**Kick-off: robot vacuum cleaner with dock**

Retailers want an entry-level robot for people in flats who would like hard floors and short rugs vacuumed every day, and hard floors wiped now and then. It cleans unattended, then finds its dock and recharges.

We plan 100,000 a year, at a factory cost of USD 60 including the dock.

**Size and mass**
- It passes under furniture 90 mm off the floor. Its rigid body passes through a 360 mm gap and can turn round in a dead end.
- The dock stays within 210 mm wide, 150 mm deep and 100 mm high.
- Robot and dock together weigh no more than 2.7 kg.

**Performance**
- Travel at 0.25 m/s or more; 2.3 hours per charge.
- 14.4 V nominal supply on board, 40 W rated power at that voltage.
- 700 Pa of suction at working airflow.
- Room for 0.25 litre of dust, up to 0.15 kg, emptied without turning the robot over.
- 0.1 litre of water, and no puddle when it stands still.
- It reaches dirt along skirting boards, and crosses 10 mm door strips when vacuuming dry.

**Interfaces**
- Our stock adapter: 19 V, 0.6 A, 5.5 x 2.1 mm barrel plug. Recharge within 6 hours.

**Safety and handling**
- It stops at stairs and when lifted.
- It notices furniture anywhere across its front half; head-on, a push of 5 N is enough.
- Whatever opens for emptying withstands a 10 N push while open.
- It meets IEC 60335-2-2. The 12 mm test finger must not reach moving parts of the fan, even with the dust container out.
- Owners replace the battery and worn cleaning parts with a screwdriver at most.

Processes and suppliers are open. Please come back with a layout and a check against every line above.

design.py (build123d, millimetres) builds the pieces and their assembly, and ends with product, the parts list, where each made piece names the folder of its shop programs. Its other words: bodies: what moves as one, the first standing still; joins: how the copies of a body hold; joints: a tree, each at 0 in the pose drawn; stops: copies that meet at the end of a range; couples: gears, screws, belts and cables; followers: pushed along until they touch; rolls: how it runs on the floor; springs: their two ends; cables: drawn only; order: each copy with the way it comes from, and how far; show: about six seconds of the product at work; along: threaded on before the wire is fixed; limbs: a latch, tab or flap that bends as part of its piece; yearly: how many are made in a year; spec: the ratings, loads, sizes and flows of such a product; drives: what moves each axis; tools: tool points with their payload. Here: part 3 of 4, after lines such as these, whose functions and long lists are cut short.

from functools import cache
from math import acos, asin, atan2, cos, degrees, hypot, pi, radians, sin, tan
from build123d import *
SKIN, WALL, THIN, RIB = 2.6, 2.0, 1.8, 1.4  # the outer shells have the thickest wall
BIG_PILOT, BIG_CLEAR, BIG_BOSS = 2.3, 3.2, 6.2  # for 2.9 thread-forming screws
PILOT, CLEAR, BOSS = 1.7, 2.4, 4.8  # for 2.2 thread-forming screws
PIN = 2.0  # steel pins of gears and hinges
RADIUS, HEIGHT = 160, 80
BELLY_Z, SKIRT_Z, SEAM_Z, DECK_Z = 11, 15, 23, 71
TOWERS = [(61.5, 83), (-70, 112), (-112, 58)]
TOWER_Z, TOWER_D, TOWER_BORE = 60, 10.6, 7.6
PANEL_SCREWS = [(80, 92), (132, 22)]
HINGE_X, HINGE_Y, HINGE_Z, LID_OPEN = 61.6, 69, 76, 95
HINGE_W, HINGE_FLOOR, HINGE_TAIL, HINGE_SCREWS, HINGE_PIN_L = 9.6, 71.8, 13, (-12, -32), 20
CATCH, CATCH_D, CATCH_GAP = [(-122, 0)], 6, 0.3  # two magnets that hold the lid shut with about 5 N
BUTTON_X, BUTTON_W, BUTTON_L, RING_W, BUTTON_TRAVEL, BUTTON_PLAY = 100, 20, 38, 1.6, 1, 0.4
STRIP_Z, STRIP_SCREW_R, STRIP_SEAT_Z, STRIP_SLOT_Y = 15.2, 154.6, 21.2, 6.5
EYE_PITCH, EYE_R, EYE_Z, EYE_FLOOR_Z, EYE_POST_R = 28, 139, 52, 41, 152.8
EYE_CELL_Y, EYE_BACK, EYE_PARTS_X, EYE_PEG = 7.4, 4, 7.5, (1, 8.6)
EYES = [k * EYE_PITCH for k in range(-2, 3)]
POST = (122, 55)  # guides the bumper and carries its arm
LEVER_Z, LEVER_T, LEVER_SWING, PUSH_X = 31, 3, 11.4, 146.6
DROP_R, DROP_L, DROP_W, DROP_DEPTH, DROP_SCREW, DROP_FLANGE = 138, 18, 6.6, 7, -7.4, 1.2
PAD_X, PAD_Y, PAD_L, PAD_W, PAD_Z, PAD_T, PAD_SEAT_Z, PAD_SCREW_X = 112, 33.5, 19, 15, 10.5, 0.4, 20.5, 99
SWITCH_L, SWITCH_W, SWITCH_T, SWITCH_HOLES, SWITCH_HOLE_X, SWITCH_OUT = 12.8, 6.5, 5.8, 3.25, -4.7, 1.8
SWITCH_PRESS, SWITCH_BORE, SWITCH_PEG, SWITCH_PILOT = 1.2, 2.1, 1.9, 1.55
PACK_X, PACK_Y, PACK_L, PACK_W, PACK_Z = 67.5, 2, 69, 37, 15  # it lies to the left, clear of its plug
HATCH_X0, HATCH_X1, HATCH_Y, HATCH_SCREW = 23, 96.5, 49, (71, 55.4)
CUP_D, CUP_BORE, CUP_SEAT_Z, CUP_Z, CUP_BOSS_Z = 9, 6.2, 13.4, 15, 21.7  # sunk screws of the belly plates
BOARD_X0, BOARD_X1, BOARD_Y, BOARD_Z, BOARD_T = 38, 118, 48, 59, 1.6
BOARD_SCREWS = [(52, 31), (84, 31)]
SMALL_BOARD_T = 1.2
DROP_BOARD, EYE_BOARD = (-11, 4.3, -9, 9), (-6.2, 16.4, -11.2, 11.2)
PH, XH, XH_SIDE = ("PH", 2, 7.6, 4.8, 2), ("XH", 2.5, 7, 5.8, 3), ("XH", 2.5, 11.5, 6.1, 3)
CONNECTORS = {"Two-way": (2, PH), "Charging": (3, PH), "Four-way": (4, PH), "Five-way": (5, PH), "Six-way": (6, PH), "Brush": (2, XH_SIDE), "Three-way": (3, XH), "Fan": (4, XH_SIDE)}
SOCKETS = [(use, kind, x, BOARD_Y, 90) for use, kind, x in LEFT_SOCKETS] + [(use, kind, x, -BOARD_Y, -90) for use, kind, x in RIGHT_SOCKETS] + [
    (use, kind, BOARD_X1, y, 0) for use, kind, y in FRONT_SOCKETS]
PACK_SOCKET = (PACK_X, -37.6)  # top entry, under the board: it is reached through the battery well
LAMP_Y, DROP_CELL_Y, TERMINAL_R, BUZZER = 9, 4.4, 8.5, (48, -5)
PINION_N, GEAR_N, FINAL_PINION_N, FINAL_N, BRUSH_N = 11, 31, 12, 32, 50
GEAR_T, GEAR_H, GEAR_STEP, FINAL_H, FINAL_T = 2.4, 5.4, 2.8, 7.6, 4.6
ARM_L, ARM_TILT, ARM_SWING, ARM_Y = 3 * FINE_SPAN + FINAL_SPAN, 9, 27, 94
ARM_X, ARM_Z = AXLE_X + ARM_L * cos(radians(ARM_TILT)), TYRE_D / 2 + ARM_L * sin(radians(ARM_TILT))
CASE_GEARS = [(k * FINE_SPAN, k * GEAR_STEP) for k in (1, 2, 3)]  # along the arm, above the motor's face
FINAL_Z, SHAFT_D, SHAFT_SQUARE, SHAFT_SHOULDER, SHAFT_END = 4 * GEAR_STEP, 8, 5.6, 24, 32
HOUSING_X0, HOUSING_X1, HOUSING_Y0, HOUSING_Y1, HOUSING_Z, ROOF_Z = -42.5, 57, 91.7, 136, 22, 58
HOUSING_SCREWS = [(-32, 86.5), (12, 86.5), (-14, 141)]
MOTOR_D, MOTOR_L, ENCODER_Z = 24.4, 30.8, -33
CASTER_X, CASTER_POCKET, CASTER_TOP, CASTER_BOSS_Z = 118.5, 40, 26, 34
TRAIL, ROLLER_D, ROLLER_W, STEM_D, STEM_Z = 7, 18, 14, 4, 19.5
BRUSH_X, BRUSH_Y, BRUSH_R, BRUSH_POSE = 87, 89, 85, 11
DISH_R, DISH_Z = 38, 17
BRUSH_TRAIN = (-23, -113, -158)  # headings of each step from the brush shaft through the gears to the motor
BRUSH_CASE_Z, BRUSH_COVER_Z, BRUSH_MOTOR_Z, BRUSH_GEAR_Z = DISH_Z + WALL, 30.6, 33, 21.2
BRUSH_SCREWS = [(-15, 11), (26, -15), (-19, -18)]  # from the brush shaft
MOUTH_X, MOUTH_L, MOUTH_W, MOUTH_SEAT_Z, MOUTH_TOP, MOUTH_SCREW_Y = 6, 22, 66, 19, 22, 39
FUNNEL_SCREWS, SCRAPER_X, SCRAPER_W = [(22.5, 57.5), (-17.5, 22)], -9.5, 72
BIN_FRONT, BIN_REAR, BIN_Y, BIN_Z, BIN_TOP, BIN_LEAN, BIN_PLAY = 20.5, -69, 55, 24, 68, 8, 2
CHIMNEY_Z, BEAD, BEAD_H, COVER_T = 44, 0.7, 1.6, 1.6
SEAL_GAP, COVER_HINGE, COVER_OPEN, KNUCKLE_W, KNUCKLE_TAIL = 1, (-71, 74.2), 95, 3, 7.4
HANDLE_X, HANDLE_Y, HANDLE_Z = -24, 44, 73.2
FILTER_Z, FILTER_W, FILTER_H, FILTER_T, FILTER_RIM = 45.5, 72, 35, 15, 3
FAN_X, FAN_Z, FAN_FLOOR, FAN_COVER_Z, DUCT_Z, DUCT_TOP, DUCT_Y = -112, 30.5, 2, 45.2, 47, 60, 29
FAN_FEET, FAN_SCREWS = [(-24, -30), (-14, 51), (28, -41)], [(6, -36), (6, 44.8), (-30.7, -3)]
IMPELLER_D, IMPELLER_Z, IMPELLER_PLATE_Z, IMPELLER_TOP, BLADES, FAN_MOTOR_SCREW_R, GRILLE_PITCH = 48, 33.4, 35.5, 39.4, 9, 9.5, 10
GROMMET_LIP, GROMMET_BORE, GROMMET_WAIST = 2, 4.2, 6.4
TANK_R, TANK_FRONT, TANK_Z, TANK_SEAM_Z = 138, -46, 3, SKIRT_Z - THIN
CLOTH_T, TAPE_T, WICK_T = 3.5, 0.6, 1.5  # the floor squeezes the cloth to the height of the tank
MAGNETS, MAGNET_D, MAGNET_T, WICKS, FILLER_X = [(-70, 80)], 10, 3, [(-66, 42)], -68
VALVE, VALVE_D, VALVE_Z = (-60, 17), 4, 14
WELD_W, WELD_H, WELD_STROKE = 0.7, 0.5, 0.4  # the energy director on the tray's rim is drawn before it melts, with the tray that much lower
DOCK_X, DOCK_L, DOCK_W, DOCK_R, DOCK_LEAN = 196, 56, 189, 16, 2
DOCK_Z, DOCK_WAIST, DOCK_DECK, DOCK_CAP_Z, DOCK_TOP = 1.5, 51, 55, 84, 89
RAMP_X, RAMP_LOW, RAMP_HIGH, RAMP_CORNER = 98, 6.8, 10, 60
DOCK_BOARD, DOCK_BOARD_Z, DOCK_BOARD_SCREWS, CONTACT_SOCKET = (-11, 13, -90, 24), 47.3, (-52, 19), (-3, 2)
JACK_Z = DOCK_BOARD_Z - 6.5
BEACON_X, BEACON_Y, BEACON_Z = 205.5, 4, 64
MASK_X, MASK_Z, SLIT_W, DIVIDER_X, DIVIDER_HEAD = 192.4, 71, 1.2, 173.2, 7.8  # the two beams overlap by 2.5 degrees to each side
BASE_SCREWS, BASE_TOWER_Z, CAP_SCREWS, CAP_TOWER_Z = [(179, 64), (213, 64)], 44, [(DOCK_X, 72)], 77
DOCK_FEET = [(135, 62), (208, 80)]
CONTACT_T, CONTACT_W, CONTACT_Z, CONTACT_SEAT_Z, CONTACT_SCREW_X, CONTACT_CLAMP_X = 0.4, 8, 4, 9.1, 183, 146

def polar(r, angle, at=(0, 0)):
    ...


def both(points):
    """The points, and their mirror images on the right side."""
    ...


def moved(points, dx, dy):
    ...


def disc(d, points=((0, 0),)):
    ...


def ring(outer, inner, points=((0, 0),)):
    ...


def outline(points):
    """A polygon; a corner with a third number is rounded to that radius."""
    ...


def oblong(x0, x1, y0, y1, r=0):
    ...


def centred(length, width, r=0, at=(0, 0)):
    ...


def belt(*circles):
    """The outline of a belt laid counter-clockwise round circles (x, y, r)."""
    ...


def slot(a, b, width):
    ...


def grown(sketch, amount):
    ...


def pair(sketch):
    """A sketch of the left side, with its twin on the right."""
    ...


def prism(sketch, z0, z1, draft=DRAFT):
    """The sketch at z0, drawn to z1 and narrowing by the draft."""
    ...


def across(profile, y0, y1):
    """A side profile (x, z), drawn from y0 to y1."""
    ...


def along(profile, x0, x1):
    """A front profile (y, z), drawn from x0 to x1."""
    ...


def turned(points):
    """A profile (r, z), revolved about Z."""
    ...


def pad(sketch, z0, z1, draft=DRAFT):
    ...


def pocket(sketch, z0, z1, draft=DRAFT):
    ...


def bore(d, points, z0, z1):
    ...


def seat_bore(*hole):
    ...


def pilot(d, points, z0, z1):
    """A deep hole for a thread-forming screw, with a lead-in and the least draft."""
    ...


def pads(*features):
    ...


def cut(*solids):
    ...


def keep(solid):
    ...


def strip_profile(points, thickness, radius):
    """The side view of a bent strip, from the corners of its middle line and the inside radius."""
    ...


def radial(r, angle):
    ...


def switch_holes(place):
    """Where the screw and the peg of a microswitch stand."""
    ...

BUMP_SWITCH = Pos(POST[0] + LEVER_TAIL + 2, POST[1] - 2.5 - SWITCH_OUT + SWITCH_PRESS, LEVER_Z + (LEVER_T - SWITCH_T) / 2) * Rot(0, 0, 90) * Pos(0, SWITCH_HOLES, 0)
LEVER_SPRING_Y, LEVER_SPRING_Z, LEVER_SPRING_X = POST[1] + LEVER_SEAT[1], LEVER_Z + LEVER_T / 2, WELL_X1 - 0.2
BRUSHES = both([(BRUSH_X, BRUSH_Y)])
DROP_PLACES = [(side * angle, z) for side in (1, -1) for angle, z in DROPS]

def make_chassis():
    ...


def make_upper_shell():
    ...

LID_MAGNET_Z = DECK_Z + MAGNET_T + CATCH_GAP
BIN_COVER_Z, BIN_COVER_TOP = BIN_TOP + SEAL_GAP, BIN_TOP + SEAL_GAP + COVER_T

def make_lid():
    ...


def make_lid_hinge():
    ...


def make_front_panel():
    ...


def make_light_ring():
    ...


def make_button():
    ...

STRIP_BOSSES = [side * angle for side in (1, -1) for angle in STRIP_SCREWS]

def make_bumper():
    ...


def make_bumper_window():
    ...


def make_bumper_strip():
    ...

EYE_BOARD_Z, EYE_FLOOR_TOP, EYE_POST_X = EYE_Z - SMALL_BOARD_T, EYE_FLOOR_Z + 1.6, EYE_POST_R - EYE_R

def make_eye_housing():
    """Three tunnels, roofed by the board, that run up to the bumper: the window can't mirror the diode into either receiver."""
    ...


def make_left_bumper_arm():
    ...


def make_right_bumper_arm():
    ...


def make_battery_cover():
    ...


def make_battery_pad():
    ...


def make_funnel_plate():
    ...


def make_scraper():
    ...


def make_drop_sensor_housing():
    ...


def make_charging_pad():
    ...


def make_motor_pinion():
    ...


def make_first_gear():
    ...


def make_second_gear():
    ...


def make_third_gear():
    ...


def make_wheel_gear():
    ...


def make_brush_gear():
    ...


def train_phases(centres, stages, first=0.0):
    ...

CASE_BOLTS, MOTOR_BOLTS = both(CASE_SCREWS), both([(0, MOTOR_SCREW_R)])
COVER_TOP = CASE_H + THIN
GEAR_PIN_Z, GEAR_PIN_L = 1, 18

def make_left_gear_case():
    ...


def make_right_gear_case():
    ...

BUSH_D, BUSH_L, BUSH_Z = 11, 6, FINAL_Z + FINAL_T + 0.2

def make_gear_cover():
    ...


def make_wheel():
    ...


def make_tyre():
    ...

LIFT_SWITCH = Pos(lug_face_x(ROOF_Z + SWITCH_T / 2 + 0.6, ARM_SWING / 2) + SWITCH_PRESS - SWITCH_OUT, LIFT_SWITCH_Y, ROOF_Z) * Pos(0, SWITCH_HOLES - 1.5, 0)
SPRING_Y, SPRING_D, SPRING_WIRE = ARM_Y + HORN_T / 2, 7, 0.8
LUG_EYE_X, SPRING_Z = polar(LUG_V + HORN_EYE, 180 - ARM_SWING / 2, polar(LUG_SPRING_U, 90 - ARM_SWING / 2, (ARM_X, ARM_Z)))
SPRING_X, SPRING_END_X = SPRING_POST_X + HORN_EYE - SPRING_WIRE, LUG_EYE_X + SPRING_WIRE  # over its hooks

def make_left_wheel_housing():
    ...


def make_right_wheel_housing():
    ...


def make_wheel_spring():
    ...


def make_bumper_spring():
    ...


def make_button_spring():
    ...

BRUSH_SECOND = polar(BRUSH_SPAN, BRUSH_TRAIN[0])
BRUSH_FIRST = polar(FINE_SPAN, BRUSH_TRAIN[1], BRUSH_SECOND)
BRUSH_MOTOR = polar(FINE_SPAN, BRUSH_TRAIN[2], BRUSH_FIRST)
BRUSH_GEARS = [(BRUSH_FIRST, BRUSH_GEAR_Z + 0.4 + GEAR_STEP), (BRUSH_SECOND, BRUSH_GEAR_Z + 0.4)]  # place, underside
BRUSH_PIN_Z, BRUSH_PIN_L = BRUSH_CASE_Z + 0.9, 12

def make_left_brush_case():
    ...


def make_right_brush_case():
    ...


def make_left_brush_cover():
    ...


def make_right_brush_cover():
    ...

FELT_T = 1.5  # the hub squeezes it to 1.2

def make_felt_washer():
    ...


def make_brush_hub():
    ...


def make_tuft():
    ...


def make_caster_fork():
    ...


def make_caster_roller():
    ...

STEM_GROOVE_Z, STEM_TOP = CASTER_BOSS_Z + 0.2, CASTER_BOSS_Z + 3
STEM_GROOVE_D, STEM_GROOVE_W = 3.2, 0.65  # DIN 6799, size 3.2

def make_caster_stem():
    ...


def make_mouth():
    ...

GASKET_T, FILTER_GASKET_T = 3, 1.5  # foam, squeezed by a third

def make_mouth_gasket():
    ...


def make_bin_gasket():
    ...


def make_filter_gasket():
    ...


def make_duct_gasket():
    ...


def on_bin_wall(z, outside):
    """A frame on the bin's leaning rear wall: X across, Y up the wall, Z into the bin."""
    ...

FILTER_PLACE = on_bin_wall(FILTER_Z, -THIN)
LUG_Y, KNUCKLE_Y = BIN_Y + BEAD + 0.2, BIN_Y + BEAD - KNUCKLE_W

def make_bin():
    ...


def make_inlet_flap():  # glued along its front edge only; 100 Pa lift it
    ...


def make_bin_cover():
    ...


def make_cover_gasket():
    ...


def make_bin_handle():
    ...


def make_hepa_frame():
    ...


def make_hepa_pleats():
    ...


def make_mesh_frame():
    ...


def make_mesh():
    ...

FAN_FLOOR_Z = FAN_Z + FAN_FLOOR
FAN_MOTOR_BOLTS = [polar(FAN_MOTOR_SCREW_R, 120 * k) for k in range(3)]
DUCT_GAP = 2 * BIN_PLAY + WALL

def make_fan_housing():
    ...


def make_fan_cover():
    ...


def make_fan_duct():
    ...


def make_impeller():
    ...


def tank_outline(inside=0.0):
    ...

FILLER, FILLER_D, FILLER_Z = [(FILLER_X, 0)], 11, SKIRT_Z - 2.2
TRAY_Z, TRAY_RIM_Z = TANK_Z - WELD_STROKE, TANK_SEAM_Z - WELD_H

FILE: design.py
def make_tank_tray():
    posts = both([(-100, 30), (-85, 62)])
    with BuildPart() as tray:
        pad(tank_outline(), TRAY_RIM_Z, TRAY_Z)
        pocket(tank_outline(THIN), TRAY_RIM_Z, TRAY_Z + THIN)
        pad(tank_outline((THIN - WELD_W) / 2) - tank_outline((THIN + WELD_W) / 2), TRAY_RIM_Z, TANK_SEAM_Z, 30)  # for the ultrasonic weld
        pad(disc(5, posts), TRAY_Z + THIN, TRAY_RIM_Z)
        pocket(disc(2.4, posts), TRAY_Z, TRAY_RIM_Z - 1.5)
        pad(disc(17.6, both(WICKS)), TRAY_Z + THIN, TRAY_Z + THIN + 1, 0)
        bore(14.2, both(WICKS), TRAY_Z, TRAY_Z + 1)
        bore(1.2, both(WICKS), TRAY_Z, TANK_SEAM_Z)
    return tray.part


def make_tank_top():
    pegs, recess = both(TOWERS[2:]), belt((FILLER_X, 0, 9.5), (FILLER_X - 16, 0, 6))
    with BuildPart() as top:
        pad(tank_outline(), TANK_SEAM_Z, SKIRT_Z, 0)
        pad(tank_outline(THIN + 0.1) - tank_outline(THIN + 1.3), TANK_SEAM_Z, TANK_SEAM_Z - 1.5, 0)
        pad(disc(MAGNET_D + 3.2, both(MAGNETS)), TANK_SEAM_Z, SKIRT_Z - MAGNET_T - 1.4, 0)
        seat_bore(MAGNET_D + 0.1, both(MAGNETS), SKIRT_Z, SKIRT_Z - MAGNET_T)
        pad(grown(recess, 1.5), TANK_SEAM_Z, FILLER_Z - THIN, 0)
        pocket(recess, SKIRT_Z, FILLER_Z, 0)
        # Seat of the vent valve, and a groove that lets air reach it
        pad(disc(VALVE_D + 5.6, [VALVE]), TANK_SEAM_Z, VALVE_Z - THIN, 0)
        bore(VALVE_D + 2.6, [VALVE], SKIRT_Z, VALVE_Z)
        seat_bore(VALVE_D, [VALVE], VALVE_Z, VALVE_Z - THIN)
        pocket(slot(VALVE, (TANK_FRONT + 2, VALVE[1]), 2), SKIRT_Z, SKIRT_Z - 0.4, 0)
        bore(FILLER_D, FILLER, SKIRT_Z, TANK_Z)
        pad(disc(TOWER_BORE - 0.5, pegs), SKIRT_Z, SKIRT_Z + 3, 3)
        pocket(disc(3.8, pegs), TANK_SEAM_Z, SKIRT_Z + 1.5)
    return top.part


def make_tank_cap():
    with BuildPart() as cap:
        r = FILLER_D / 2
        add(turned([(0, FILLER_Z + 1.8), (8.5, FILLER_Z + 1.8), (8.5, FILLER_Z), (r + 0.3, FILLER_Z), (r + 0.3, FILLER_Z - 3), (r - 0.4, FILLER_Z - 4), (r - 1.8, FILLER_Z - 4), (r - 1.9, FILLER_Z), (0, FILLER_Z)]))
        pad(slot((-6, 0), (-13, 0), 8), FILLER_Z, FILLER_Z + 1.8, 0)  # tab
    return cap.part


def make_wick():
    with BuildPart() as wick:
        pad(disc(14), 0, WICK_T, 0)
    return wick.part


def make_hook_tape():
    with BuildPart() as tape:
        pad(centred(20, 50), TRAY_Z - TAPE_T, TRAY_Z, 0)
    return tape.part


def make_cloth():
    with BuildPart() as cloth:
        pad(tank_outline(1), 0, CLOTH_T, 0)
    return cloth.part


# ================================================================ Dock
def dock_plan(z, inside=0.0):
    """The tower's outline at a height."""
    less = inside + (z - DOCK_Z) * tan(radians(DOCK_LEAN))
    return centred(DOCK_L - 2 * less, DOCK_W - 2 * less, DOCK_R - less, (DOCK_X, 0))


def dock_tower(inside, z0, z1):
    return prism(dock_plan(z0, inside), z0, z1, DOCK_LEAN)


DOCK_FACE = DOCK_X - DOCK_L / 2


def ramp_plan(inside=0.0):
    x, y, back, corner = RAMP_X + inside, DOCK_W / 2 - inside, DOCK_X + DOCK_L / 2 - inside, RAMP_CORNER - inside
    return outline([(x, -y, corner), (back, -y, DOCK_R - inside), (back, y, DOCK_R - inside), (x, y, corner)])


def caster_bay(outside=0.0):
    return slot((RAMP_X - 20, 0), (CASTER_X + 2, 0), CASTER_POCKET + 2 * outside)


def ramp(inside, edge):
    """The dock's foot, rising to the tower."""
    with BuildPart() as part:
        pad(ramp_plan(inside), DOCK_Z, 20, DOCK_LEAN)
        rise = (RAMP_HIGH - RAMP_LOW) / (DOCK_FACE - RAMP_X)
        keep(across(outline([(RAMP_X - 5, 0), (250, 0), (250, RAMP_LOW + rise * (250 - RAMP_X) - inside), (RAMP_X - 5, RAMP_LOW - 5 * rise - inside)]), -100, 100))
        fillet(part.faces().sort_by(Axis.Z)[-1].edges(), edge)
        pocket(caster_bay(inside), 20, 0, DOCK_LEAN)
    return part.part


def beam_mask():
    """A slit before each diode, in a box of its own, and a divider whose head shades each beam at the centre line."""
    half = BEACON_Y + 3.5
    box = oblong(MASK_X - 0.8, BEACON_X, -half - 1.6, half + 1.6) - oblong(MASK_X + 0.8, BEACON_X + 1, -half, half) - pair(centred(4, SLIT_W, 0, (MASK_X, BEACON_Y)))
    return box + oblong(DIVIDER_X, BEACON_X + 3.5, -THIN / 2, THIN / 2) + oblong(DIVIDER_X, DIVIDER_X + THIN, -DIVIDER_HEAD / 2, DIVIDER_HEAD / 2)


def make_dock_body():
    with BuildPart() as body:
        add([ramp(0, 4), dock_tower(0, DOCK_Z, DOCK_WAIST)])
        # Cove from the foot to the tower, which runs out round the corners
        cove = outline([(DOCK_FACE - 6, RAMP_HIGH - 2), (DOCK_FACE + 1.5, RAMP_HIGH - 2), (DOCK_FACE + 1.5, RAMP_HIGH + 6), (DOCK_FACE + 0.55, RAMP_HIGH + 6), (DOCK_FACE + 0.25, RAMP_HIGH - 0.05, 5), (DOCK_FACE - 6, RAMP_HIGH - 0.35)])
        side = DOCK_W / 2 - DOCK_R
        add(across(cove, -side, side))
        for way in (1, -1):
            revolve(Pos(0, way * side) * (Plane.XZ * cove), Axis((DOCK_FACE + 7, way * side, 0), (0, 0, -way)), 90)
        add(dock_tower(WALL + 0.15, DOCK_WAIST, DOCK_DECK))
        cut(ramp(THIN, 2.2), dock_tower(THIN, DOCK_Z, DOCK_WAIST - WALL), dock_tower(WALL + THIN, DOCK_WAIST - WALL, DOCK_DECK - WALL))
        # Jack in a shallow panel
        cut(across(centred(14, 19, 0.8, (DOCK_X + 1, JACK_Z - 2.5)), -100, 0) - dock_tower(0.6, DOCK_Z, DOCK_WAIST), across(disc(7, [(DOCK_X + 1, JACK_Z)]), -100, -85))
        # Towers for the cap, bosses for base and board, and the mask of the two beams
        board_screws = [(DOCK_X, y) for y in DOCK_BOARD_SCREWS]
        pads((disc(TOWER_D - 0.6, both(CAP_SCREWS)), DOCK_DECK, CAP_TOWER_Z), (beam_mask(), DOCK_DECK, MASK_Z))
        pocket(disc(TOWER_BORE - 0.6, both(CAP_SCREWS)), DOCK_DECK - WALL, CAP_TOWER_Z - WALL)
        bore(BIG_CLEAR, both(CAP_SCREWS), DOCK_DECK, CAP_TOWER_Z)
        pad(disc(BIG_BOSS, both(BASE_SCREWS)), DOCK_DECK - WALL, BASE_TOWER_Z)
        seat_bore(BIG_PILOT, both(BASE_SCREWS), BASE_TOWER_Z, DOCK_DECK - WALL)
        pad(disc(BOSS, board_screws), DOCK_DECK - WALL, DOCK_BOARD_Z + BOARD_T)
        seat_bore(PILOT, board_screws, DOCK_BOARD_Z + BOARD_T, DOCK_DECK)
        pocket(pair(oblong(MASK_X + 0.8, BEACON_X + 3.1, THIN / 2, BEACON_Y + 3.5)), DOCK_DECK - WALL, DOCK_DECK, 0)
        # Windows for the contacts, and the ribs that clamp them
        pocket(pair(centred(19, CONTACT_W + 1.6, 1, (PAD_X + 2, PAD_Y))), DOCK_Z + 2.6, RAMP_HIGH, 0)
        pad(pair(centred(RIB, CONTACT_W + 2, 0, (CONTACT_CLAMP_X, PAD_Y))), RAMP_HIGH - 2.2, CONTACT_Z + CONTACT_T, 0)
    return body.part


def make_dock_base():
    top, screws = DOCK_Z + THIN, both([(CONTACT_SCREW_X, PAD_Y)])
    with BuildPart() as base:
        pad(ramp_plan(THIN + 0.8) - caster_bay(THIN + 0.6), DOCK_Z, top, 0)
        pad(disc(TOWER_D - 0.4, both(BASE_SCREWS)), top, BASE_TOWER_Z)
        pocket(disc(TOWER_BORE - 0.4, both(BASE_SCREWS)), DOCK_Z, BASE_TOWER_Z - WALL)
        bore(BIG_CLEAR, both(BASE_SCREWS), top, BASE_TOWER_Z)
        pad(disc(BOSS, screws), top, CONTACT_SEAT_Z)
        seat_bore(PILOT, screws, CONTACT_SEAT_Z, DOCK_Z + 0.9)
        pad(pair(centred(RIB, CONTACT_W + 4, 0, (CONTACT_CLAMP_X, PAD_Y))), top, CONTACT_Z, 0)
        pad(pair(centred(6, RIB, 0, (CONTACT_CLAMP_X + 8, PAD_Y + CONTACT_W / 2 + 0.9)) + centred(6, RIB, 0, (CONTACT_CLAMP_X + 8, PAD_Y - CONTACT_W / 2 - 0.9))), top, top + 2.5, 0)
    return base.part


def make_dock_window():
    with BuildPart() as window:
        add(dock_tower(0, DOCK_WAIST, DOCK_CAP_Z))
        cut(dock_tower(WALL, DOCK_WAIST, DOCK_CAP_Z))
        pocket(dock_plan(DOCK_CAP_Z, -1) - dock_plan(DOCK_CAP_Z, 0.7), DOCK_CAP_Z, DOCK_CAP_Z - 0.8, 0)  # shadow groove under the cap
    return window.part


def make_dock_cap():
    with BuildPart() as cap:
        add(dock_tower(0, DOCK_CAP_Z, DOCK_TOP))
        fillet(cap.faces().sort_by(Axis.Z)[-1].edges(), 4)
        pad(dock_plan(DOCK_CAP_Z, WALL + 0.15), DOCK_CAP_Z, DOCK_CAP_Z - 2, 0)
        pocket(dock_plan(DOCK_CAP_Z, WALL + 1.4), DOCK_CAP_Z - 2, DOCK_TOP - WALL, 1)
        pad(disc(BIG_BOSS, both(CAP_SCREWS)), DOCK_TOP - WALL, CAP_TOWER_Z)
        pilot(BIG_PILOT, both(CAP_SCREWS), CAP_TOWER_Z, DOCK_TOP - WALL)
    return cap.part


CONTACT_BEND, CONTACT_RISE = 1.0, PAD_Z - CONTACT_T - CONTACT_Z
CONTACT_LINE = [(x, z + CONTACT_T / 2) for x, z in [(CONTACT_SCREW_X + 7, CONTACT_SEAT_Z), (177, CONTACT_SEAT_Z), (177 - CONTACT_SEAT_Z + CONTACT_Z, CONTACT_Z), (PAD_X + 3 + CONTACT_RISE, CONTACT_Z),
                                                    (PAD_X + 3, PAD_Z - CONTACT_T), (PAD_X - 2, PAD_Z - CONTACT_T), (PAD_X - 6, PAD_Z - CONTACT_T - 4)]]


def make_dock_contact():
    with BuildPart() as contact:
        add(across(strip_profile(CONTACT_LINE, CONTACT_T, CONTACT_BEND), -CONTACT_W / 2, CONTACT_W / 2))
        bore(CLEAR, [(CONTACT_SCREW_X, 0)], 0, HEIGHT)
    return contact.part


# ================================================================ Boards, bare
def bare_board(sketch, thickness, holes):
    with BuildPart() as board:
        pad(sketch, 0, thickness, 0)
        for d, points in holes:
            bore(d, points, 0, thickness)
    return board.part


MAIN_BOARD = (BOARD_X0, BOARD_X1, -BOARD_Y, BOARD_Y)
ENCODER_BOARD = (-11, 11, -11, 14)
MAIN_HOLES, DROP_HOLES = [(CLEAR, both(BOARD_SCREWS))], [(CLEAR, [(DROP_SCREW, 0)])]
EYE_HOLES = [(CLEAR, [(0, 0)]), (2.1, [EYE_PEG])]
ENCODER_HOLES, DOCK_HOLES = [(7, [(0, 0)])], [(CLEAR, [(0, y) for y in DOCK_BOARD_SCREWS])]
BOARD_CORNER, JACK_AT = 2, (1, DOCK_BOARD[2])


def make_main_board():
    return bare_board(oblong(*MAIN_BOARD, BOARD_CORNER), BOARD_T, MAIN_HOLES)


def make_drop_board():
    return bare_board(oblong(*DROP_BOARD, BOARD_CORNER), SMALL_BOARD_T, DROP_HOLES)


def make_eye_board():
    return bare_board(oblong(*EYE_BOARD, BOARD_CORNER), SMALL_BOARD_T, EYE_HOLES)


def make_encoder_board():
    return bare_board(oblong(*ENCODER_BOARD, BOARD_CORNER), SMALL_BOARD_T, ENCODER_HOLES)


def make_dock_board():
    x, y = JACK_AT
    jack_slots = [centred(3, 1, 0.45, (x, y + 7.7)), centred(3, 1, 0.45, (x, y + 13.7)), centred(1, 3, 0.45, (x - 4.7, y + 10.7))]
    return bare_board(oblong(*DOCK_BOARD, BOARD_CORNER) - jack_slots, BOARD_T, DOCK_HOLES)


# ================================================================ Bought parts
def plain(points):
    with BuildPart() as part:
        add(turned(points))
    return part.part


def pan_screw(d, length, head, height, tip):
    with BuildPart() as screw:
        add(turned([(0, -length), (d / 2 - tip * 0.5, -length), (d / 2, tip - length), (d / 2, 0), (head / 2, 0), (head / 2, 0.55 * height), (head / 3, height), (0, height)]))
        pocket(centred(head / 2, d / 5) + centred(d / 5, head / 2), height, height / 3, 0)
    return screw.part


def tapping_screw(d, length):
    return pan_screw(d, length, 1.9 * d, 0.83 * d, 0.8 * d)


def dowel(d, length):
    return plain([(0, 0), (0.4 * d, 0), (d / 2, d / 10), (d / 2, length - d / 10), (0.4 * d, length), (0, length)])


def magnet(d):
    return plain([(0, 0), (d / 2, 0), (d / 2, MAGNET_T), (0, MAGNET_T)])


def sleeve(outer, inner, length):
    return plain([(inner / 2, 0), (outer / 2, 0), (outer / 2, length), (inner / 2, length)])


def e_clip(outer, groove):
    with BuildPart() as clip:
        pad(ring(outer, groove) - outline([(groove / 4, -0.4 * groove), (outer, -0.6 * groove), (outer, 0.6 * groove), (groove / 4, 0.4 * groove)]), 0, 0.6, 0)
    return clip.part


def make_grommet():
    r, waist, hole = 4.5, GROMMET_WAIST / 2, GROMMET_BORE / 2
    return plain([(hole, -GROMMET_LIP), (r, -GROMMET_LIP), (r, 0), (waist, 0), (waist, FAN_FLOOR), (r, FAN_FLOOR), (r, FAN_FLOOR + GROMMET_LIP), (hole, FAN_FLOOR + GROMMET_LIP)])


def make_vent_valve():
    """The tank's only air inlet. Its bill stays shut under the 1 mbar of a full tank, and opens when a drying cloth sucks with 3."""
    r = VALVE_D / 2 + 0.08
    with BuildPart() as valve:
        add(turned([(0, 0.7), (r + 1, 0.7), (r + 1, 0), (r, 0), (r, -5.5), (0, -5.5)]))
        keep(across(outline([(-4, 1), (-4, -2.4), (-r, -2.4), (-0.3, -5.5), (0.3, -5.5), (r, -2.4), (4, -2.4), (4, 1)]), -4, 4))
        bore(VALVE_D - 1.6, [(0, 0)], 0.7, -3)
    return valve.part


def motor_can(d, length, boss, shaft, bolts, thread):
    """A motor's fixed part: its face at z = 0, its body below."""
    with BuildPart() as can:
        add(turned([(0, 1.5), (boss / 2, 1.5), (boss / 2, 0), (d / 2, 0, 0.8), (d / 2, -length, 0.5), (0, -length)]))
        pocket(disc(d - 9), -4, 3 - length, 0)
        bore(shaft + 0.06, [(0, 0)], 2, -length)
        bore(thread, bolts, 0, -3.5)
    return can.part


def motor_rotor(d, length, shaft, front, rear):
    return plain([(0, front), (shaft / 2, front), (shaft / 2, -4.1), (d / 2 - 5, -4.1), (d / 2 - 5, 3.1 - length), (shaft / 2, 3.1 - length), (shaft / 2, -rear), (0, -rear)])


def make_wheel_motor():
    with BuildPart() as motor:
        add(motor_can(MOTOR_D, MOTOR_L, 6.4, 2, MOTOR_BOLTS, 3))
        pad(centred(1, 2.5, 0, (TERMINAL_R, 0)) + centred(1, 2.5, 0, (-TERMINAL_R, 0)), -MOTOR_L, ENCODER_Z, 0)  # terminals
    return motor.part


def make_wheel_rotor():
    return motor_rotor(MOTOR_D, MOTOR_L, 2, 7, 40)


BRUSH_MOTOR_D, BRUSH_MOTOR_L, FAN_MOTOR_D, FAN_MOTOR_L = 32, 19.5, 28, 12


def make_brush_motor():
    return motor_can(BRUSH_MOTOR_D, BRUSH_MOTOR_L, 7.2, 2, MOTOR_BOLTS, 2.5)


def make_brush_rotor():
    return motor_rotor(BRUSH_MOTOR_D, BRUSH_MOTOR_L, 2, 6.3, BRUSH_MOTOR_L - 0.5)


def make_fan_motor():
    return motor_can(FAN_MOTOR_D, FAN_MOTOR_L, 8, 3, FAN_MOTOR_BOLTS, 3)


def make_fan_rotor():
    with BuildPart() as rotor:
        add(motor_rotor(FAN_MOTOR_D, FAN_MOTOR_L, 3, 11, FAN_MOTOR_L - 0.5))
        pocket(oblong(1, 2, -2, 2), IMPELLER_Z - FAN_Z, 12, 0)
        pocket(ring(4, 2.3), IMPELLER_TOP - FAN_Z, IMPELLER_TOP - FAN_Z + 0.65, 0)  # DIN 6799, size 2.3
    return rotor.part


def make_microswitch():
    """Lies on z = 0; its plunger points along +X."""
    with BuildPart() as switch:
        pad(oblong(-SWITCH_W, 0, -SWITCH_L / 2, SWITCH_L / 2, 0.4), 0, SWITCH_T, 0)
        bore(SWITCH_BORE, both([(SWITCH_HOLE_X, SWITCH_HOLES)]), 0, SWITCH_T)
        cut(along(centred(2.5, 1.3, 0, (-SWITCH_HOLES, SWITCH_T / 2)), -2.9, 0))
    return switch.part


def make_switch_plunger():
    with BuildPart() as plunger:
        add(along(centred(2.4, 1.2, 0, (-SWITCH_HOLES, SWITCH_T / 2)), SWITCH_PRESS - 2.9, SWITCH_OUT))
    return plunger.part


def make_tact_switch():
    with BuildPart() as switch:
        pad(centred(6, 6), 0, 3.5, 0)
        bore(3.6, [(0, 0)], 0.9, 3.5)
    return switch.part


def make_tact_plunger():
    return plain([(0, 1.5), (1.75, 1.5), (1.75, 5), (0, 5)])


def socket(kind):
    """JST PH or XH: its mouth at x = 0, facing +X."""
    ways, (series, pitch, depth, height, amperes) = CONNECTORS[kind]
    with BuildPart() as part:
        pad(centred(depth, pitch * (ways + 0.95), 0, (-depth / 2, 0)), 0, height, 0)
        cut(along(plug_section(kind), -5, 0))
    return part.part


def plug_section(kind, grip=0.0):
    ways, (series, pitch, depth, height, amperes) = CONNECTORS[kind]
    return centred(pitch * ways + 0.6 + grip, height - 1.6 + grip, 0, (0, height / 2 - 0.1)) + centred(1.4, 2, 0, (0, height - 1))  # with its key


def plug(kind):
    ways, (series, pitch, depth, height, amperes) = CONNECTORS[kind]
    with BuildPart() as part:
        add(along(plug_section(kind, 0.04), -5, 0))
        add(along(centred(pitch * ways + 1.8, height - 0.4, 0, (0, height / 2 + 0.1)), 0, 1.8))
    return part.part


def make_battery():
    with BuildPart() as pack:
        add(across(centred(PACK_W, PACK_W, 9, (0, PACK_W / 2)), -PACK_L / 2, PACK_L / 2))
    return pack.part


def make_jack():
    """Barrel socket 5.5 x 2.1: hangs under z = 0, its mouth at y = 0, facing -Y."""
    with BuildPart() as jack:
        pad(oblong(-4.5, 4.5, 0, 14), 0, -11, 0)
        cut(across(ring(6.3, 2, [(0, -6.5)]), 0, 9))
    return jack.part


def make_beacon():
    """5 mm diode on a spacer, bent to look along -X."""
    rise = BEACON_Z - DOCK_BOARD_Z - BOARD_T
    with BuildPart() as beacon:
        add(Pos(-3, 0, rise) * Rot(0, -90, 0) * turned([(0, 0), (2.9, 0), (2.9, 1), (2.5, 1), (2.5, 8.6, 2.4), (0, 8.6)]))
        pad(disc(5), 0, rise - 3, 0)
        for y in (-1.5, 1):
            add(across(strip_profile([(0, 0), (0, rise), (-3.5, rise)], 0.5, 1), y, y + 0.5))
    return beacon.part


# ================================================================ Places; the first of two is the left one
SIDES = (1, -1)
OVER = Rot(180, 0, 0)
TO_LEFT = Rot(-90, 0, 0)  # lays Z along +Y


def at_height(points, z, turn=Rot()):
    return [Pos(x, y, z) * turn for x, y in points]


def twin(place):
    """The place of a microswitch on the right, where it lies on its other side."""
    x, y, z = place.position
    return Pos(x, -y, z + SWITCH_T) * Rot(0, 0, -place.orientation.Z) * OVER


ARMS = [Plane((ARM_X, side * ARM_Y, ARM_Z), x_dir=(-cos(radians(ARM_TILT)), 0, -sin(radians(ARM_TILT))), z_dir=(0, side, 0)).location for side in SIDES]
WHEEL_CENTRES = [(0, 0)] + [(x, 0) for x, z in CASE_GEARS] + [(ARM_L, 0)]
WHEEL_PHASES = train_phases(WHEEL_CENTRES, [(PINION_N, GEAR_N)] * 3 + [(FINAL_PINION_N, FINAL_N)])
WHEEL_TRAINS = [[arm * Pos(x, y, z) * Rot(0, 0, phase) for arm in ARMS] for (x, y), z, phase in zip(WHEEL_CENTRES, [GEAR_STEP - 0.3] + [z for x, z in CASE_GEARS] + [0], WHEEL_PHASES)]
ENCODERS = [arm * Pos(0, 0, ENCODER_Z) * turn for arm, turn in zip(ARMS, (Rot(0, 180, 0), OVER))]

BRUSH_CENTRES = [(0, 0), BRUSH_SECOND, BRUSH_FIRST, BRUSH_MOTOR]
BRUSH_PHASES = train_phases(BRUSH_CENTRES, [(BRUSH_N, PINION_N), (GEAR_N, PINION_N), (GEAR_N, PINION_N)], BRUSH_POSE)


def in_drive(at, z, angle=0.0, turn=Rot()):
    """A place in each side drive, from the left one's."""
    return [Pos(BRUSH_X + at[0], side * (BRUSH_Y + at[1]), z) * Rot(0, 0, side * angle) * turn for side in SIDES]


HUBS = in_drive((0, 0), 0, BRUSH_POSE)
BRUSH_MOTORS = in_drive(BRUSH_MOTOR, BRUSH_MOTOR_Z, BRUSH_TRAIN[2], OVER)
SWITCHES = [LIFT_SWITCH, twin(LIFT_SWITCH), BUMP_SWITCH, twin(BUMP_SWITCH)]
DROP_SEATS = [radial(DROP_R, angle) * Pos(0, 0, z) for angle, z in DROP_PLACES]
EYE_PLACES = [radial(EYE_R, angle) for angle in EYES]
EYE_SEATS = [place * Pos(0, 0, EYE_Z) * OVER for place in EYE_PLACES]
SOCKET_PLACES = {use: Pos(x, y, BOARD_Z + BOARD_T) * Rot(0, 0, heading) for use, kind, x, y, heading in SOCKETS}
SOCKET_PLACES |= {use: Plane((x, y + XH[3] / 2, z - XH[2]), x_dir=(0, 0, -1), z_dir=(0, -1, 0)).location
                  for use, x, y, z in (("battery", *PACK_SOCKET, BOARD_Z), ("contacts", DOCK_X + CONTACT_SOCKET[0], CONTACT_SOCKET[1], DOCK_BOARD_Z))}
KINDS = {use: kind for use, kind, *_ in SOCKETS} | {"battery": "Three-way", "contacts": "Three-way"}
USES = {kind: [use for use in KINDS if KINDS[use] == kind] for kind in CONNECTORS}
PLUG_PLACES = {kind: [SOCKET_PLACES[use] for use in uses] for kind, uses in USES.items()}
FAN, CASTER, TACT = Pos(FAN_X, 0, 0), Pos(CASTER_X, 0, 0), Pos(BUTTON_X, 0, BOARD_Z + BOARD_T)
GROMMET_TOP = FAN_FLOOR_Z + GROMMET_LIP
ROLLER = CASTER * Pos(-TRAIL, 0, ROLLER_D / 2) * TO_LEFT
DOCK_BOARD_PLACE = Pos(DOCK_X, 0, DOCK_BOARD_Z)

SMALL_SCREWS = {  # 2.2 x 6.5
    "pad": at_height(both([(PAD_SCREW_X, PAD_Y)]), PAD_SEAT_Z + PAD_T),
    "mouth": at_height(both([(MOUTH_X, MOUTH_SCREW_Y)]), MOUTH_SEAT_Z + THIN),
    "arm L": [ARMS[0] * Pos(*at, COVER_TOP) for at in CASE_BOLTS],
    "arm R": [ARMS[1] * Pos(*at, COVER_TOP) for at in CASE_BOLTS],
    "fan cover": [FAN * Pos(*FAN_SCREWS[2], DUCT_Z)],
    "fan feet": [FAN * Pos(*at, GROMMET_TOP + 0.5) for at in FAN_FEET],
    "board": at_height(both(BOARD_SCREWS), BOARD_Z + BOARD_T),
    "eye housing": [place * Pos(EYE_POST_X, 0, EYE_FLOOR_TOP) for place in EYE_PLACES],
    "eye": [place * Pos(0, 0, EYE_Z) for place in EYE_PLACES],
    "hinge": at_height(both([(HINGE_X + dx, HINGE_Y) for dx in HINGE_SCREWS]), HINGE_FLOOR, OVER),
    "panel": at_height(both(PANEL_SCREWS), DECK_Z - THIN, OVER),
    "strip": at_height([polar(STRIP_SCREW_R, angle) for angle in STRIP_BOSSES], STRIP_SEAT_Z, OVER),
    "dock board": at_height([(DOCK_X, y) for y in DOCK_BOARD_SCREWS], DOCK_BOARD_Z, OVER),
    "contact": at_height(both([(CONTACT_SCREW_X, PAD_Y)]), CONTACT_SEAT_Z + CONTACT_T),
}
SWITCH_SCREWS = {  # 2 x 10
    "lift": at_height(both(switch_holes(LIFT_SWITCH)[:1]), ROOF_Z + SWITCH_T),
    "bump": at_height(both(switch_holes(BUMP_SWITCH)[:1]), BUMP_SWITCH.position.Z + SWITCH_T),
}
LONG_SCREWS = {  # 2.2 x 8
    "drop": [seat * Pos(DROP_SCREW, 0, DROP_FLANGE + SMALL_BOARD_T) for seat in DROP_SEATS],
    "brush": at_height(both(moved(BRUSH_SCREWS, BRUSH_X, BRUSH_Y)), BRUSH_MOTOR_Z),
    "duct": [FAN * Pos(*at, DUCT_Z + THIN) for at in FAN_SCREWS[:2]],
}
BIG_SCREWS = {  # 2.9 x 9.5
    "wheel": [place * Pos(0, 0, SHAFT_END + 2.2) for place in WHEEL_TRAINS[4]],
    "housing": at_height(both(HOUSING_SCREWS), HOUSING_Z + WALL),
    "post": at_height(both([POST]), LEVER_Z + LEVER_T + 0.7),
    "shell": at_height(both(TOWERS), TOWER_Z - WALL, OVER),
    "cap": at_height(both(CAP_SCREWS), CAP_TOWER_Z - WALL, OVER),
    "base": at_height(both(BASE_SCREWS), BASE_TOWER_Z - WALL, OVER),
}
PLATE_SCREWS = {"battery": at_height(both([HATCH_SCREW]), CUP_SEAT_Z, OVER), "funnel": at_height(both(FUNNEL_SCREWS), CUP_SEAT_Z, OVER)}  # 2.9 x 8
SCREWS = {"Small screw": SMALL_SCREWS, "Long screw": LONG_SCREWS, "Switch screw": SWITCH_SCREWS, "Housing screw": BIG_SCREWS, "Plate screw": PLATE_SCREWS}

def copies(part, places):
    return [place * part for place in places]


def every(groups):
    return [place for places in groups.values() for place in places]


if __name__ == "__main__":
    assembly = Compound(children=[
        make_chassis(),  # Chassis-1
        make_upper_shell(),  # Upper shell-1
        make_lid(),  # Lid-1
        *copies(make_lid_hinge(), at_height(both([(HINGE_X, HINGE_Y)]), HINGE_Z)),  # Lid hinge
        *copies(dowel(PIN, HINGE_PIN_L), [Pos(HINGE_X, side * HINGE_Y - HINGE_PIN_L / 2, HINGE_Z) * TO_LEFT for side in SIDES]),  # Hinge pin
        *copies(magnet(CATCH_D), at_height(CATCH, DECK_Z) + at_height(CATCH, LID_MAGNET_Z)),  # Catch magnet
        make_front_panel(),  # Front panel-1
        Pos(BUTTON_X, 0, 0) * make_light_ring(),  # Light ring-1
        Pos(BUTTON_X, 0, 0) * make_button(),  # Button-1
        Pos(BUTTON_X, 0, DECK_Z) * make_button_spring(),  # Button spring-1
        make_bumper(),  # Bumper-1
        make_bumper_window(),  # Bumper window-1
        make_bumper_strip(),  # Bumper strip-1
        Pos(*POST) * make_left_bumper_arm(),  # Left bumper arm-1
        Pos(POST[0], -POST[1]) * make_right_bumper_arm(),  # Right bumper arm-1
        *copies(make_bumper_spring(), at_height(both([(LEVER_SPRING_X, LEVER_SPRING_Y)]), LEVER_SPRING_Z, Rot(0, 90, 0))),  # Bumper spring
        *copies(sleeve(7, 3.2, 0.5), at_height(both([POST]), LEVER_Z + LEVER_T + 0.2)),  # Post washer
        *copies(make_microswitch(), SWITCHES),  # Microswitch
        *copies(make_switch_plunger(), SWITCHES[:2] + [place * Pos(-SWITCH_PRESS, 0, 0) for place in SWITCHES[2:]]),  # Switch plunger
        Pos(PACK_X, PACK_Y, PACK_Z) * make_battery(),  # Battery-1
        Pos(PACK_X, PACK_Y, BELLY_Z + THIN) * make_battery_pad(),  # Battery pad-1
        make_battery_cover(),  # Battery cover-1
        *copies(make_charging_pad(), at_height(both([(0, PAD_Y)]), 0)),  # Charging pad
        *copies(make_drop_sensor_housing(), DROP_SEATS),  # Drop sensor housing
        *copies(make_drop_board(), [seat * Pos(0, 0, DROP_FLANGE + SMALL_BOARD_T) * OVER for seat in DROP_SEATS]),  # Drop board
        *copies(make_eye_housing(), EYE_PLACES),  # Eye housing
        *copies(make_eye_board(), EYE_SEATS),  # Eye board
        Pos(0, 0, BOARD_Z) * make_main_board(),  # Main board-1
        TACT * make_tact_switch(),  # Tact switch-1
        TACT * make_tact_plunger(),  # Tact plunger-1
        *copies(socket("Two-way"), PLUG_PLACES["Two-way"]),  # Two-way socket
        *copies(socket("Three-way"), PLUG_PLACES["Three-way"]),  # Three-way socket
        *copies(socket("Four-way"), PLUG_PLACES["Four-way"]),  # Four-way socket
        *copies(socket("Five-way"), PLUG_PLACES["Five-way"]),  # Five-way socket
        *copies(socket("Six-way"), PLUG_PLACES["Six-way"]),  # Six-way socket
        *copies(socket("Charging"), PLUG_PLACES["Charging"]),  # Charging socket
        *copies(socket("Brush"), PLUG_PLACES["Brush"]),  # Brush socket
        *copies(socket("Fan"), PLUG_PLACES["Fan"]),  # Fan socket
        *copies(plug("Two-way"), PLUG_PLACES["Two-way"]),  # Two-way plug
        *copies(plug("Three-way"), PLUG_PLACES["Three-way"]),  # Three-way plug
        *copies(plug("Four-way"), PLUG_PLACES["Four-way"]),  # Four-way plug
        *copies(plug("Five-way"), PLUG_PLACES["Five-way"]),  # Five-way plug
        *copies(plug("Six-way"), PLUG_PLACES["Six-way"]),  # Six-way plug
        *copies(plug("Charging"), PLUG_PLACES["Charging"]),  # Charging plug
        *copies(plug("Brush"), PLUG_PLACES["Brush"]),  # Brush plug
        *copies(plug("Fan"), PLUG_PLACES["Fan"]),  # Fan plug
        make_left_wheel_housing(),  # Left wheel housing-1
        make_right_wheel_housing(),  # Right wheel housing-1
        ARMS[0] * make_left_gear_case(),  # Left gear case-1
        ARMS[1] * make_right_gear_case(),  # Right gear case-1
        *copies(make_gear_cover(), ARMS),  # Gear cover
        *copies(make_wheel_motor(), ARMS),  # Wheel motor
        *copies(make_wheel_rotor(), ARMS),  # Wheel rotor
        *copies(pan_screw(3, 5, 5.6, 2.4, 0.4), [arm * Pos(*at, WALL) for arm in ARMS for at in MOTOR_BOLTS]),  # Wheel motor screw
        *copies(make_encoder_board(), ENCODERS),  # Encoder board
        *copies(sleeve(12, 1.96, 3), [arm * Pos(0, 0, ENCODER_Z - 6.4) for arm in ARMS]),  # Encoder magnet
        *copies(make_motor_pinion(), WHEEL_TRAINS[0] + in_drive(BRUSH_MOTOR, BRUSH_COVER_Z - 0.6, BRUSH_PHASES[3], OVER)),  # Motor pinion
        *copies(make_first_gear(), WHEEL_TRAINS[1] + in_drive(BRUSH_FIRST, BRUSH_GEARS[0][1] + GEAR_H, BRUSH_PHASES[2], OVER)),  # First gear
        *copies(make_second_gear(), WHEEL_TRAINS[2] + in_drive(BRUSH_SECOND, BRUSH_GEARS[1][1] + GEAR_H, BRUSH_PHASES[1], OVER)),  # Second gear
        *copies(make_third_gear(), WHEEL_TRAINS[3]),  # Third gear
        *copies(make_wheel_gear(), WHEEL_TRAINS[4]),  # Wheel gear
        *copies(dowel(PIN, GEAR_PIN_L), [arm * Pos(x, 0, GEAR_PIN_Z) for arm in ARMS for x, z in CASE_GEARS]),  # Gear pin
        *copies(sleeve(BUSH_D, SHAFT_D, BUSH_L), [arm * Pos(ARM_L, 0, BUSH_Z) for arm in ARMS]),  # Wheel bush
        *copies(make_wheel(), WHEEL_TRAINS[4]),  # Wheel
        *copies(make_tyre(), WHEEL_TRAINS[4]),  # Tyre
        *copies(make_wheel_spring(), at_height(both([(SPRING_X, SPRING_Y)]), SPRING_Z, Rot(0, 90, 0))),  # Wheel spring
        CASTER * make_caster_fork(),  # Caster fork-1
        CASTER * make_caster_stem(),  # Caster stem-1
        CASTER * Pos(0, 0, STEM_GROOVE_Z) * e_clip(7, STEM_GROOVE_D),  # Caster clip-1
        ROLLER * make_caster_roller(),  # Caster roller-1
        ROLLER * Pos(0, 0, -10) * dowel(3, 20),  # Caster axle-1
        Pos(*BRUSHES[0]) * make_left_brush_case(),  # Left brush case-1
        Pos(*BRUSHES[1]) * make_right_brush_case(),  # Right brush case-1
        Pos(*BRUSHES[0]) * make_left_brush_cover(),  # Left brush cover-1
        Pos(*BRUSHES[1]) * make_right_brush_cover(),  # Right brush cover-1
        *copies(make_brush_motor(), BRUSH_MOTORS),  # Brush motor
        *copies(make_brush_rotor(), BRUSH_MOTORS),  # Brush rotor
        *copies(pan_screw(2.5, 5, 5, 2.1, 0.3), [motor * Pos(*at, BRUSH_MOTOR_Z - BRUSH_COVER_Z) for motor in BRUSH_MOTORS for at in MOTOR_BOLTS]),  # Brush motor screw
        *copies(dowel(PIN, BRUSH_PIN_L), in_drive(BRUSH_FIRST, BRUSH_PIN_Z) + in_drive(BRUSH_SECOND, BRUSH_PIN_Z)),  # Brush gear pin
        *copies(make_brush_gear(), HUBS),  # Brush gear
        *copies(make_felt_washer(), at_height(BRUSHES, DISH_Z - FELT_T)),  # Felt washer
        *copies(make_brush_hub(), HUBS),  # Brush hub
        *copies(make_tuft(), [hub * Rot(0, 0, 120 * k) for hub in HUBS for k in range(3)]),  # Tuft
        Pos(MOUTH_X, 0, 0) * make_mouth(),  # Mouth-1
        Pos(MOUTH_X, 0, MOUTH_TOP) * make_mouth_gasket(),  # Mouth gasket-1
        make_funnel_plate(),  # Funnel plate-1
        Pos(SCRAPER_X, 0, 0) * make_scraper(),  # Scraper-1
        make_bin(),  # Bin-1
        Pos(0, 0, CHIMNEY_Z) * make_inlet_flap(),  # Inlet flap-1
        make_bin_cover(),  # Bin cover-1
        Pos(0, 0, BIN_COVER_Z - FILTER_GASKET_T) * make_cover_gasket(),  # Cover gasket-1
        *copies(dowel(PIN, 6), [Pos(COVER_HINGE[0], side * (LUG_Y - 0.5) - 3, COVER_HINGE[1]) * TO_LEFT for side in SIDES]),  # Cover pin
        Pos(HANDLE_X, 0, HANDLE_Z) * make_bin_handle(),  # Bin handle-1
        *copies(dowel(PIN, 8), [Pos(HANDLE_X, side * (HANDLE_Y - 2) - 4, HANDLE_Z) * TO_LEFT for side in SIDES]),  # Handle pin
        FILTER_PLACE * make_hepa_frame(),  # HEPA frame-1
        FILTER_PLACE * Pos(0, 0, 1 - FILTER_GASKET_T) * make_filter_gasket(),  # Filter gasket-1
        FILTER_PLACE * make_hepa_pleats(),  # HEPA pleats-1
        FILTER_PLACE * make_mesh_frame(),  # Mesh frame-1
        FILTER_PLACE * make_mesh(),  # Mesh-1
        on_bin_wall(FILTER_Z, BIN_PLAY) * make_bin_gasket(),  # Bin gasket-1
        on_bin_wall((DUCT_Z + DUCT_TOP) / 2, DUCT_GAP) * make_duct_gasket(),  # Duct gasket-1
        FAN * make_fan_housing(),  # Fan housing-1
        FAN * make_fan_cover(),  # Fan cover-1
        FAN * make_fan_duct(),  # Fan duct-1
        FAN * make_impeller(),  # Impeller-1
        FAN * Pos(0, 0, FAN_Z) * make_fan_motor(),  # Fan motor-1
        FAN * Pos(0, 0, FAN_Z) * make_fan_rotor(),  # Fan rotor-1
        FAN * Pos(0, 0, IMPELLER_TOP) * Rot(0, 0, 180) * e_clip(6, 2.3),  # Fan clip-1
        *copies(pan_screw(3, 5, 5.6, 2.4, 0.4), [FAN * Pos(*at, FAN_FLOOR_Z) for at in FAN_MOTOR_BOLTS]),  # Fan motor screw
        *copies(make_grommet(), [FAN * Pos(*at, FAN_Z) for at in FAN_FEET]),  # Fan grommet
        *copies(sleeve(6, 2.7, 0.5), [FAN * Pos(*at, GROMMET_TOP) for at in FAN_FEET]),  # Fan washer
        make_tank_tray(),  # Tank tray-1
        make_tank_top(),  # Tank top-1
        Pos(FILLER_X, 0, 0) * make_tank_cap(),  # Tank cap-1
        Pos(*VALVE, VALVE_Z) * make_vent_valve(),  # Vent valve-1
        *copies(make_wick(), at_height(both(WICKS), TRAY_Z + 1 - WICK_T)),  # Wick
        *copies(make_hook_tape(), at_height([(-68, 85), (-68, -85), (-118, 0)], 0)),  # Hook tape
        make_cloth(),  # Cloth-1
        *copies(magnet(MAGNET_D), at_height(both(MAGNETS), SKIRT_Z) + at_height(both(MAGNETS), SKIRT_Z - MAGNET_T)),  # Magnet
        make_dock_body(),  # Dock body-1
        make_dock_base(),  # Dock base-1
        make_dock_window(),  # Dock window-1
        make_dock_cap(),  # Dock cap-1
        DOCK_BOARD_PLACE * make_dock_board(),  # Dock board-1
        DOCK_BOARD_PLACE * Pos(*JACK_AT) * make_jack(),  # Dock jack-1
        *copies(make_beacon(), at_height(both([(BEACON_X, BEACON_Y)]), DOCK_BOARD_Z + BOARD_T)),  # Beacon
        *copies(make_dock_contact(), at_height(both([(0, PAD_Y)]), 0)),  # Dock contact
        *copies(plain([(0, -DOCK_Z), (4.2, -DOCK_Z), (5, 0), (0, 0)]), at_height(both(DOCK_FEET), DOCK_Z)),  # Dock foot
        *copies(tapping_screw(2.2, 6.5), every(SMALL_SCREWS)),  # Small screw
        *copies(tapping_screw(2.2, 8), every(LONG_SCREWS)),  # Long screw
        *copies(tapping_screw(2, 10), every(SWITCH_SCREWS)),  # Switch screw
        *copies(tapping_screw(2.9, 9.5), every(BIG_SCREWS)),  # Housing screw
        *copies(tapping_screw(2.9, 8), every(PLATE_SCREWS)),  # Plate screw
    ])


# ================================================================ The product's description
UP, DOWN, FORE, AFT, LEFT, RIGHT = [0, 0, 1], [0, 0, -1], [1, 0, 0], [-1, 0, 0], [0, 1, 0], [0, -1, 0]
NAVY, GREY, BLACK, WHITE = "#222e3c plastic", "#5d636c plastic", "#141416 plastic", "white plastic"


def spot(place, x=0.0, y=0.0, z=0.0):
    return [round(v, 3) for v in (place * Pos(x, y, z)).position]


def named(piece, *numbers):
    return [f"{piece}-{n}" for n in numbers]


def screws(use):
    """The copies of the screws that have this use."""
    for piece, groups in SCREWS.items():
        uses = [name for name, places in groups.items() for place in places]
        if use in uses:
            return [f"{piece}-{k + 1}" for k, name in enumerate(uses) if name == use]


def connector(half, use):
    return f"{KINDS[use]} {half}-{USES[KINDS[use]].index(use) + 1}"


def tapped(bolts, d, pitch):
    return [{"male": False, "d": d, "pitch": pitch, "from": [*at, 0], "to": [*at, -3.5]} for at in bolts]


def put(names, way=None, travel=None, **more):
    step = {"put": [names] if isinstance(names, str) else names, **more}
    return step | ({"from": list(way), "travel": travel} if way else {})


def hinge(name, on, at, axis, **more):
    return {"name": name, "type": "hinge", "on": on, "moves": name, "at": list(at), "axis": axis, **more}


def slide(name, on, at, axis, low, high, **more):
    return {"name": name, "type": "slide", "on": on, "moves": name, "at": list(at), "axis": axis, "range": [low, high], **more}


def wire(d, colour, stops):
    """One core through stops (body, place, heading)."""
    return {"d": d, "finish": f"{colour} rubber", "through": [[body, [round(v, 3) for v in at], [round(v, 3) for v in Vector(way).normalized()]] for body, at, way in stops]}


def from_plug(use, core=0):
    """Where a core leaves its plug."""
    place, (ways, series) = SOCKET_PLACES[use], CONNECTORS[KINDS[use]]
    return "dock" if use == "contacts" else "chassis", spot(place, 1.8, series[1] * (core - (ways - 1) / 2), 2.5), Vector(spot(place, 1)) - Vector(spot(place))


def lead(use, d, points, ends, heading, body="chassis", cores=None):
    """The cores of a plug, bundled through points, each to its own end."""
    line = [Vector(spot(SOCKET_PLACES[use], 1.8, 0, 2.5)), *map(Vector, points), Vector(ends[0])]
    frames, aside = [], Vector(spot(SOCKET_PLACES[use], 0, 1)) - Vector(spot(SOCKET_PLACES[use]))
    for before, at, after in zip(line, line[1:], line[2:]):
        way = ((at - before).normalized() + (after - at).normalized()).normalized()
        aside = (aside - way * aside.dot(way)).normalized()
        frames.append(Plane(at, x_dir=aside, z_dir=way))
    n, cores = len(ends), cores or range(len(ends))
    lay = [polar(d / 2 / sin(pi / n) if n > 1 else 0, 180 + (-1) ** k * 360 / n * ((k + 1) // 2)) for k in range(n)]
    return [wire(d, CORE_COLOURS[core], [from_plug(use, core), *[(from_plug(use)[0], frame.from_local_coords(at), frame.z_dir) for frame in frames], (body, end, heading)]) for core, at, end in zip(cores, lay, ends)]


CORE_COLOURS = ("red", "black", "yellow", "white", "green", "blue")
MADE = {
    ("ABS", NAVY): ["Chassis", "Upper shell", "Bumper", "Bumper strip", "Battery cover", "Funnel plate"],
    ("ABS", GREY): ["Lid", "Front panel", "Button"],
    ("ABS", BLACK): ["Left wheel housing", "Right wheel housing", "Gear cover", "Wheel", "Drop sensor housing", "Eye housing", "HEPA frame", "Bin handle",
                     "Fan cover", "Fan duct", "Tank tray", "Tank top", "Dock body", "Dock base", "Dock cap"],
    ("ABS", "#9c2020 plastic"): ["Mouth"],
    ("ABS", "clear"): ["Bin", "Bin cover"],
    ("ABS", WHITE): ["Mesh frame"],
    ("PC", WHITE): ["Light ring"],
    ("PC", "#08080a plastic"): ["Bumper window", "Dock window"],  # black to the eye, clear to infrared
    ("acetal (POM)", BLACK): ["Left bumper arm", "Right bumper arm", "Caster fork", "Left gear case", "Right gear case"],
    ("acetal (POM)", WHITE): ["First gear", "Third gear", "Brush gear"],
    ("PA6", "#e6dfc8 plastic"): ["Motor pinion", "Second gear", "Wheel gear"],
    ("PA6", BLACK): ["Caster roller", "Brush hub", "Left brush case", "Right brush case", "Left brush cover", "Right brush cover"],
    ("PA6-GF30", BLACK): ["Impeller", "Fan housing", "Lid hinge"],
    ("TPE", "dark grey rubber"): ["Tyre", "Scraper"],
    ("silicone", "grey rubber"): ["Tank cap"],
    ("foam", "black rubber"): ["Mouth gasket", "Bin gasket", "Filter gasket", "Cover gasket", "Duct gasket", "Battery pad"],
    ("felt", "white felt"): ["Felt washer", "Wick"],
    ("fabric", "grey fabric"): ["Cloth"],
    ("rubber NR", "black rubber"): ["Inlet flap"],
    ("spring steel", "steel"): ["Wheel spring", "Bumper spring", "Button spring"],
    ("cold-heading steel C10C", "zinc steel"): ["Caster stem"],
    ("brass C260", "nickel"): ["Charging pad"],
    ("phosphor bronze", "nickel"): ["Dock contact"],
    ("FR4", "green plastic"): ["Main board", "Drop board", "Eye board", "Encoder board", "Dock board"],
}
STANDARD = {
    "Small screw": "TAPPING 2.2x6.5", "Long screw": "TAPPING 2.2x8", "Switch screw": "TAPPING 2x10", "Housing screw": "TAPPING 2.9x9.5", "Plate screw": "TAPPING 2.9x8",
    # The machine screws of the motors are ordered with a locking patch
    "Wheel motor screw": "ISO7045 M3x5", "Brush motor screw": "ISO7045 M2.5x5", "Fan motor screw": "ISO7045 M3x5", "Post washer": "ISO7089 M3", "Fan washer": "ISO7089 M2.5",
    "Gear pin": "ISO2338 2x18", "Brush gear pin": "ISO2338 2x12", "Caster clip": "DIN6799 3.2", "Fan clip": "DIN6799 2.3",
    "Magnet": "MAGNET 10x3", "Catch magnet": "MAGNET 6x3", "Dock foot": "FOOT 10x1.5",
}
WHEEL_MOTOR = "DC motor 370, 12 V 2 W, 5300 rpm at 2.5 mNm, stall 18 mNm, knurled shaft at both ends"
BRUSH_MOTOR_NAME = "DC motor 500, 12 V 1 W, 5400 rpm at 1.5 mNm, stall 7 mNm, knurled shaft"
FAN_MOTOR = "brushless fan motor 28 mm with driver and ball bearings, 14.4 V 13 W, 16000 rpm at 5.5 mNm"
MICROSWITCH = "microswitch 13 x 6.5 mm, 30 V 0.1 A, sprung plunger with 1.4 mm of over-travel"
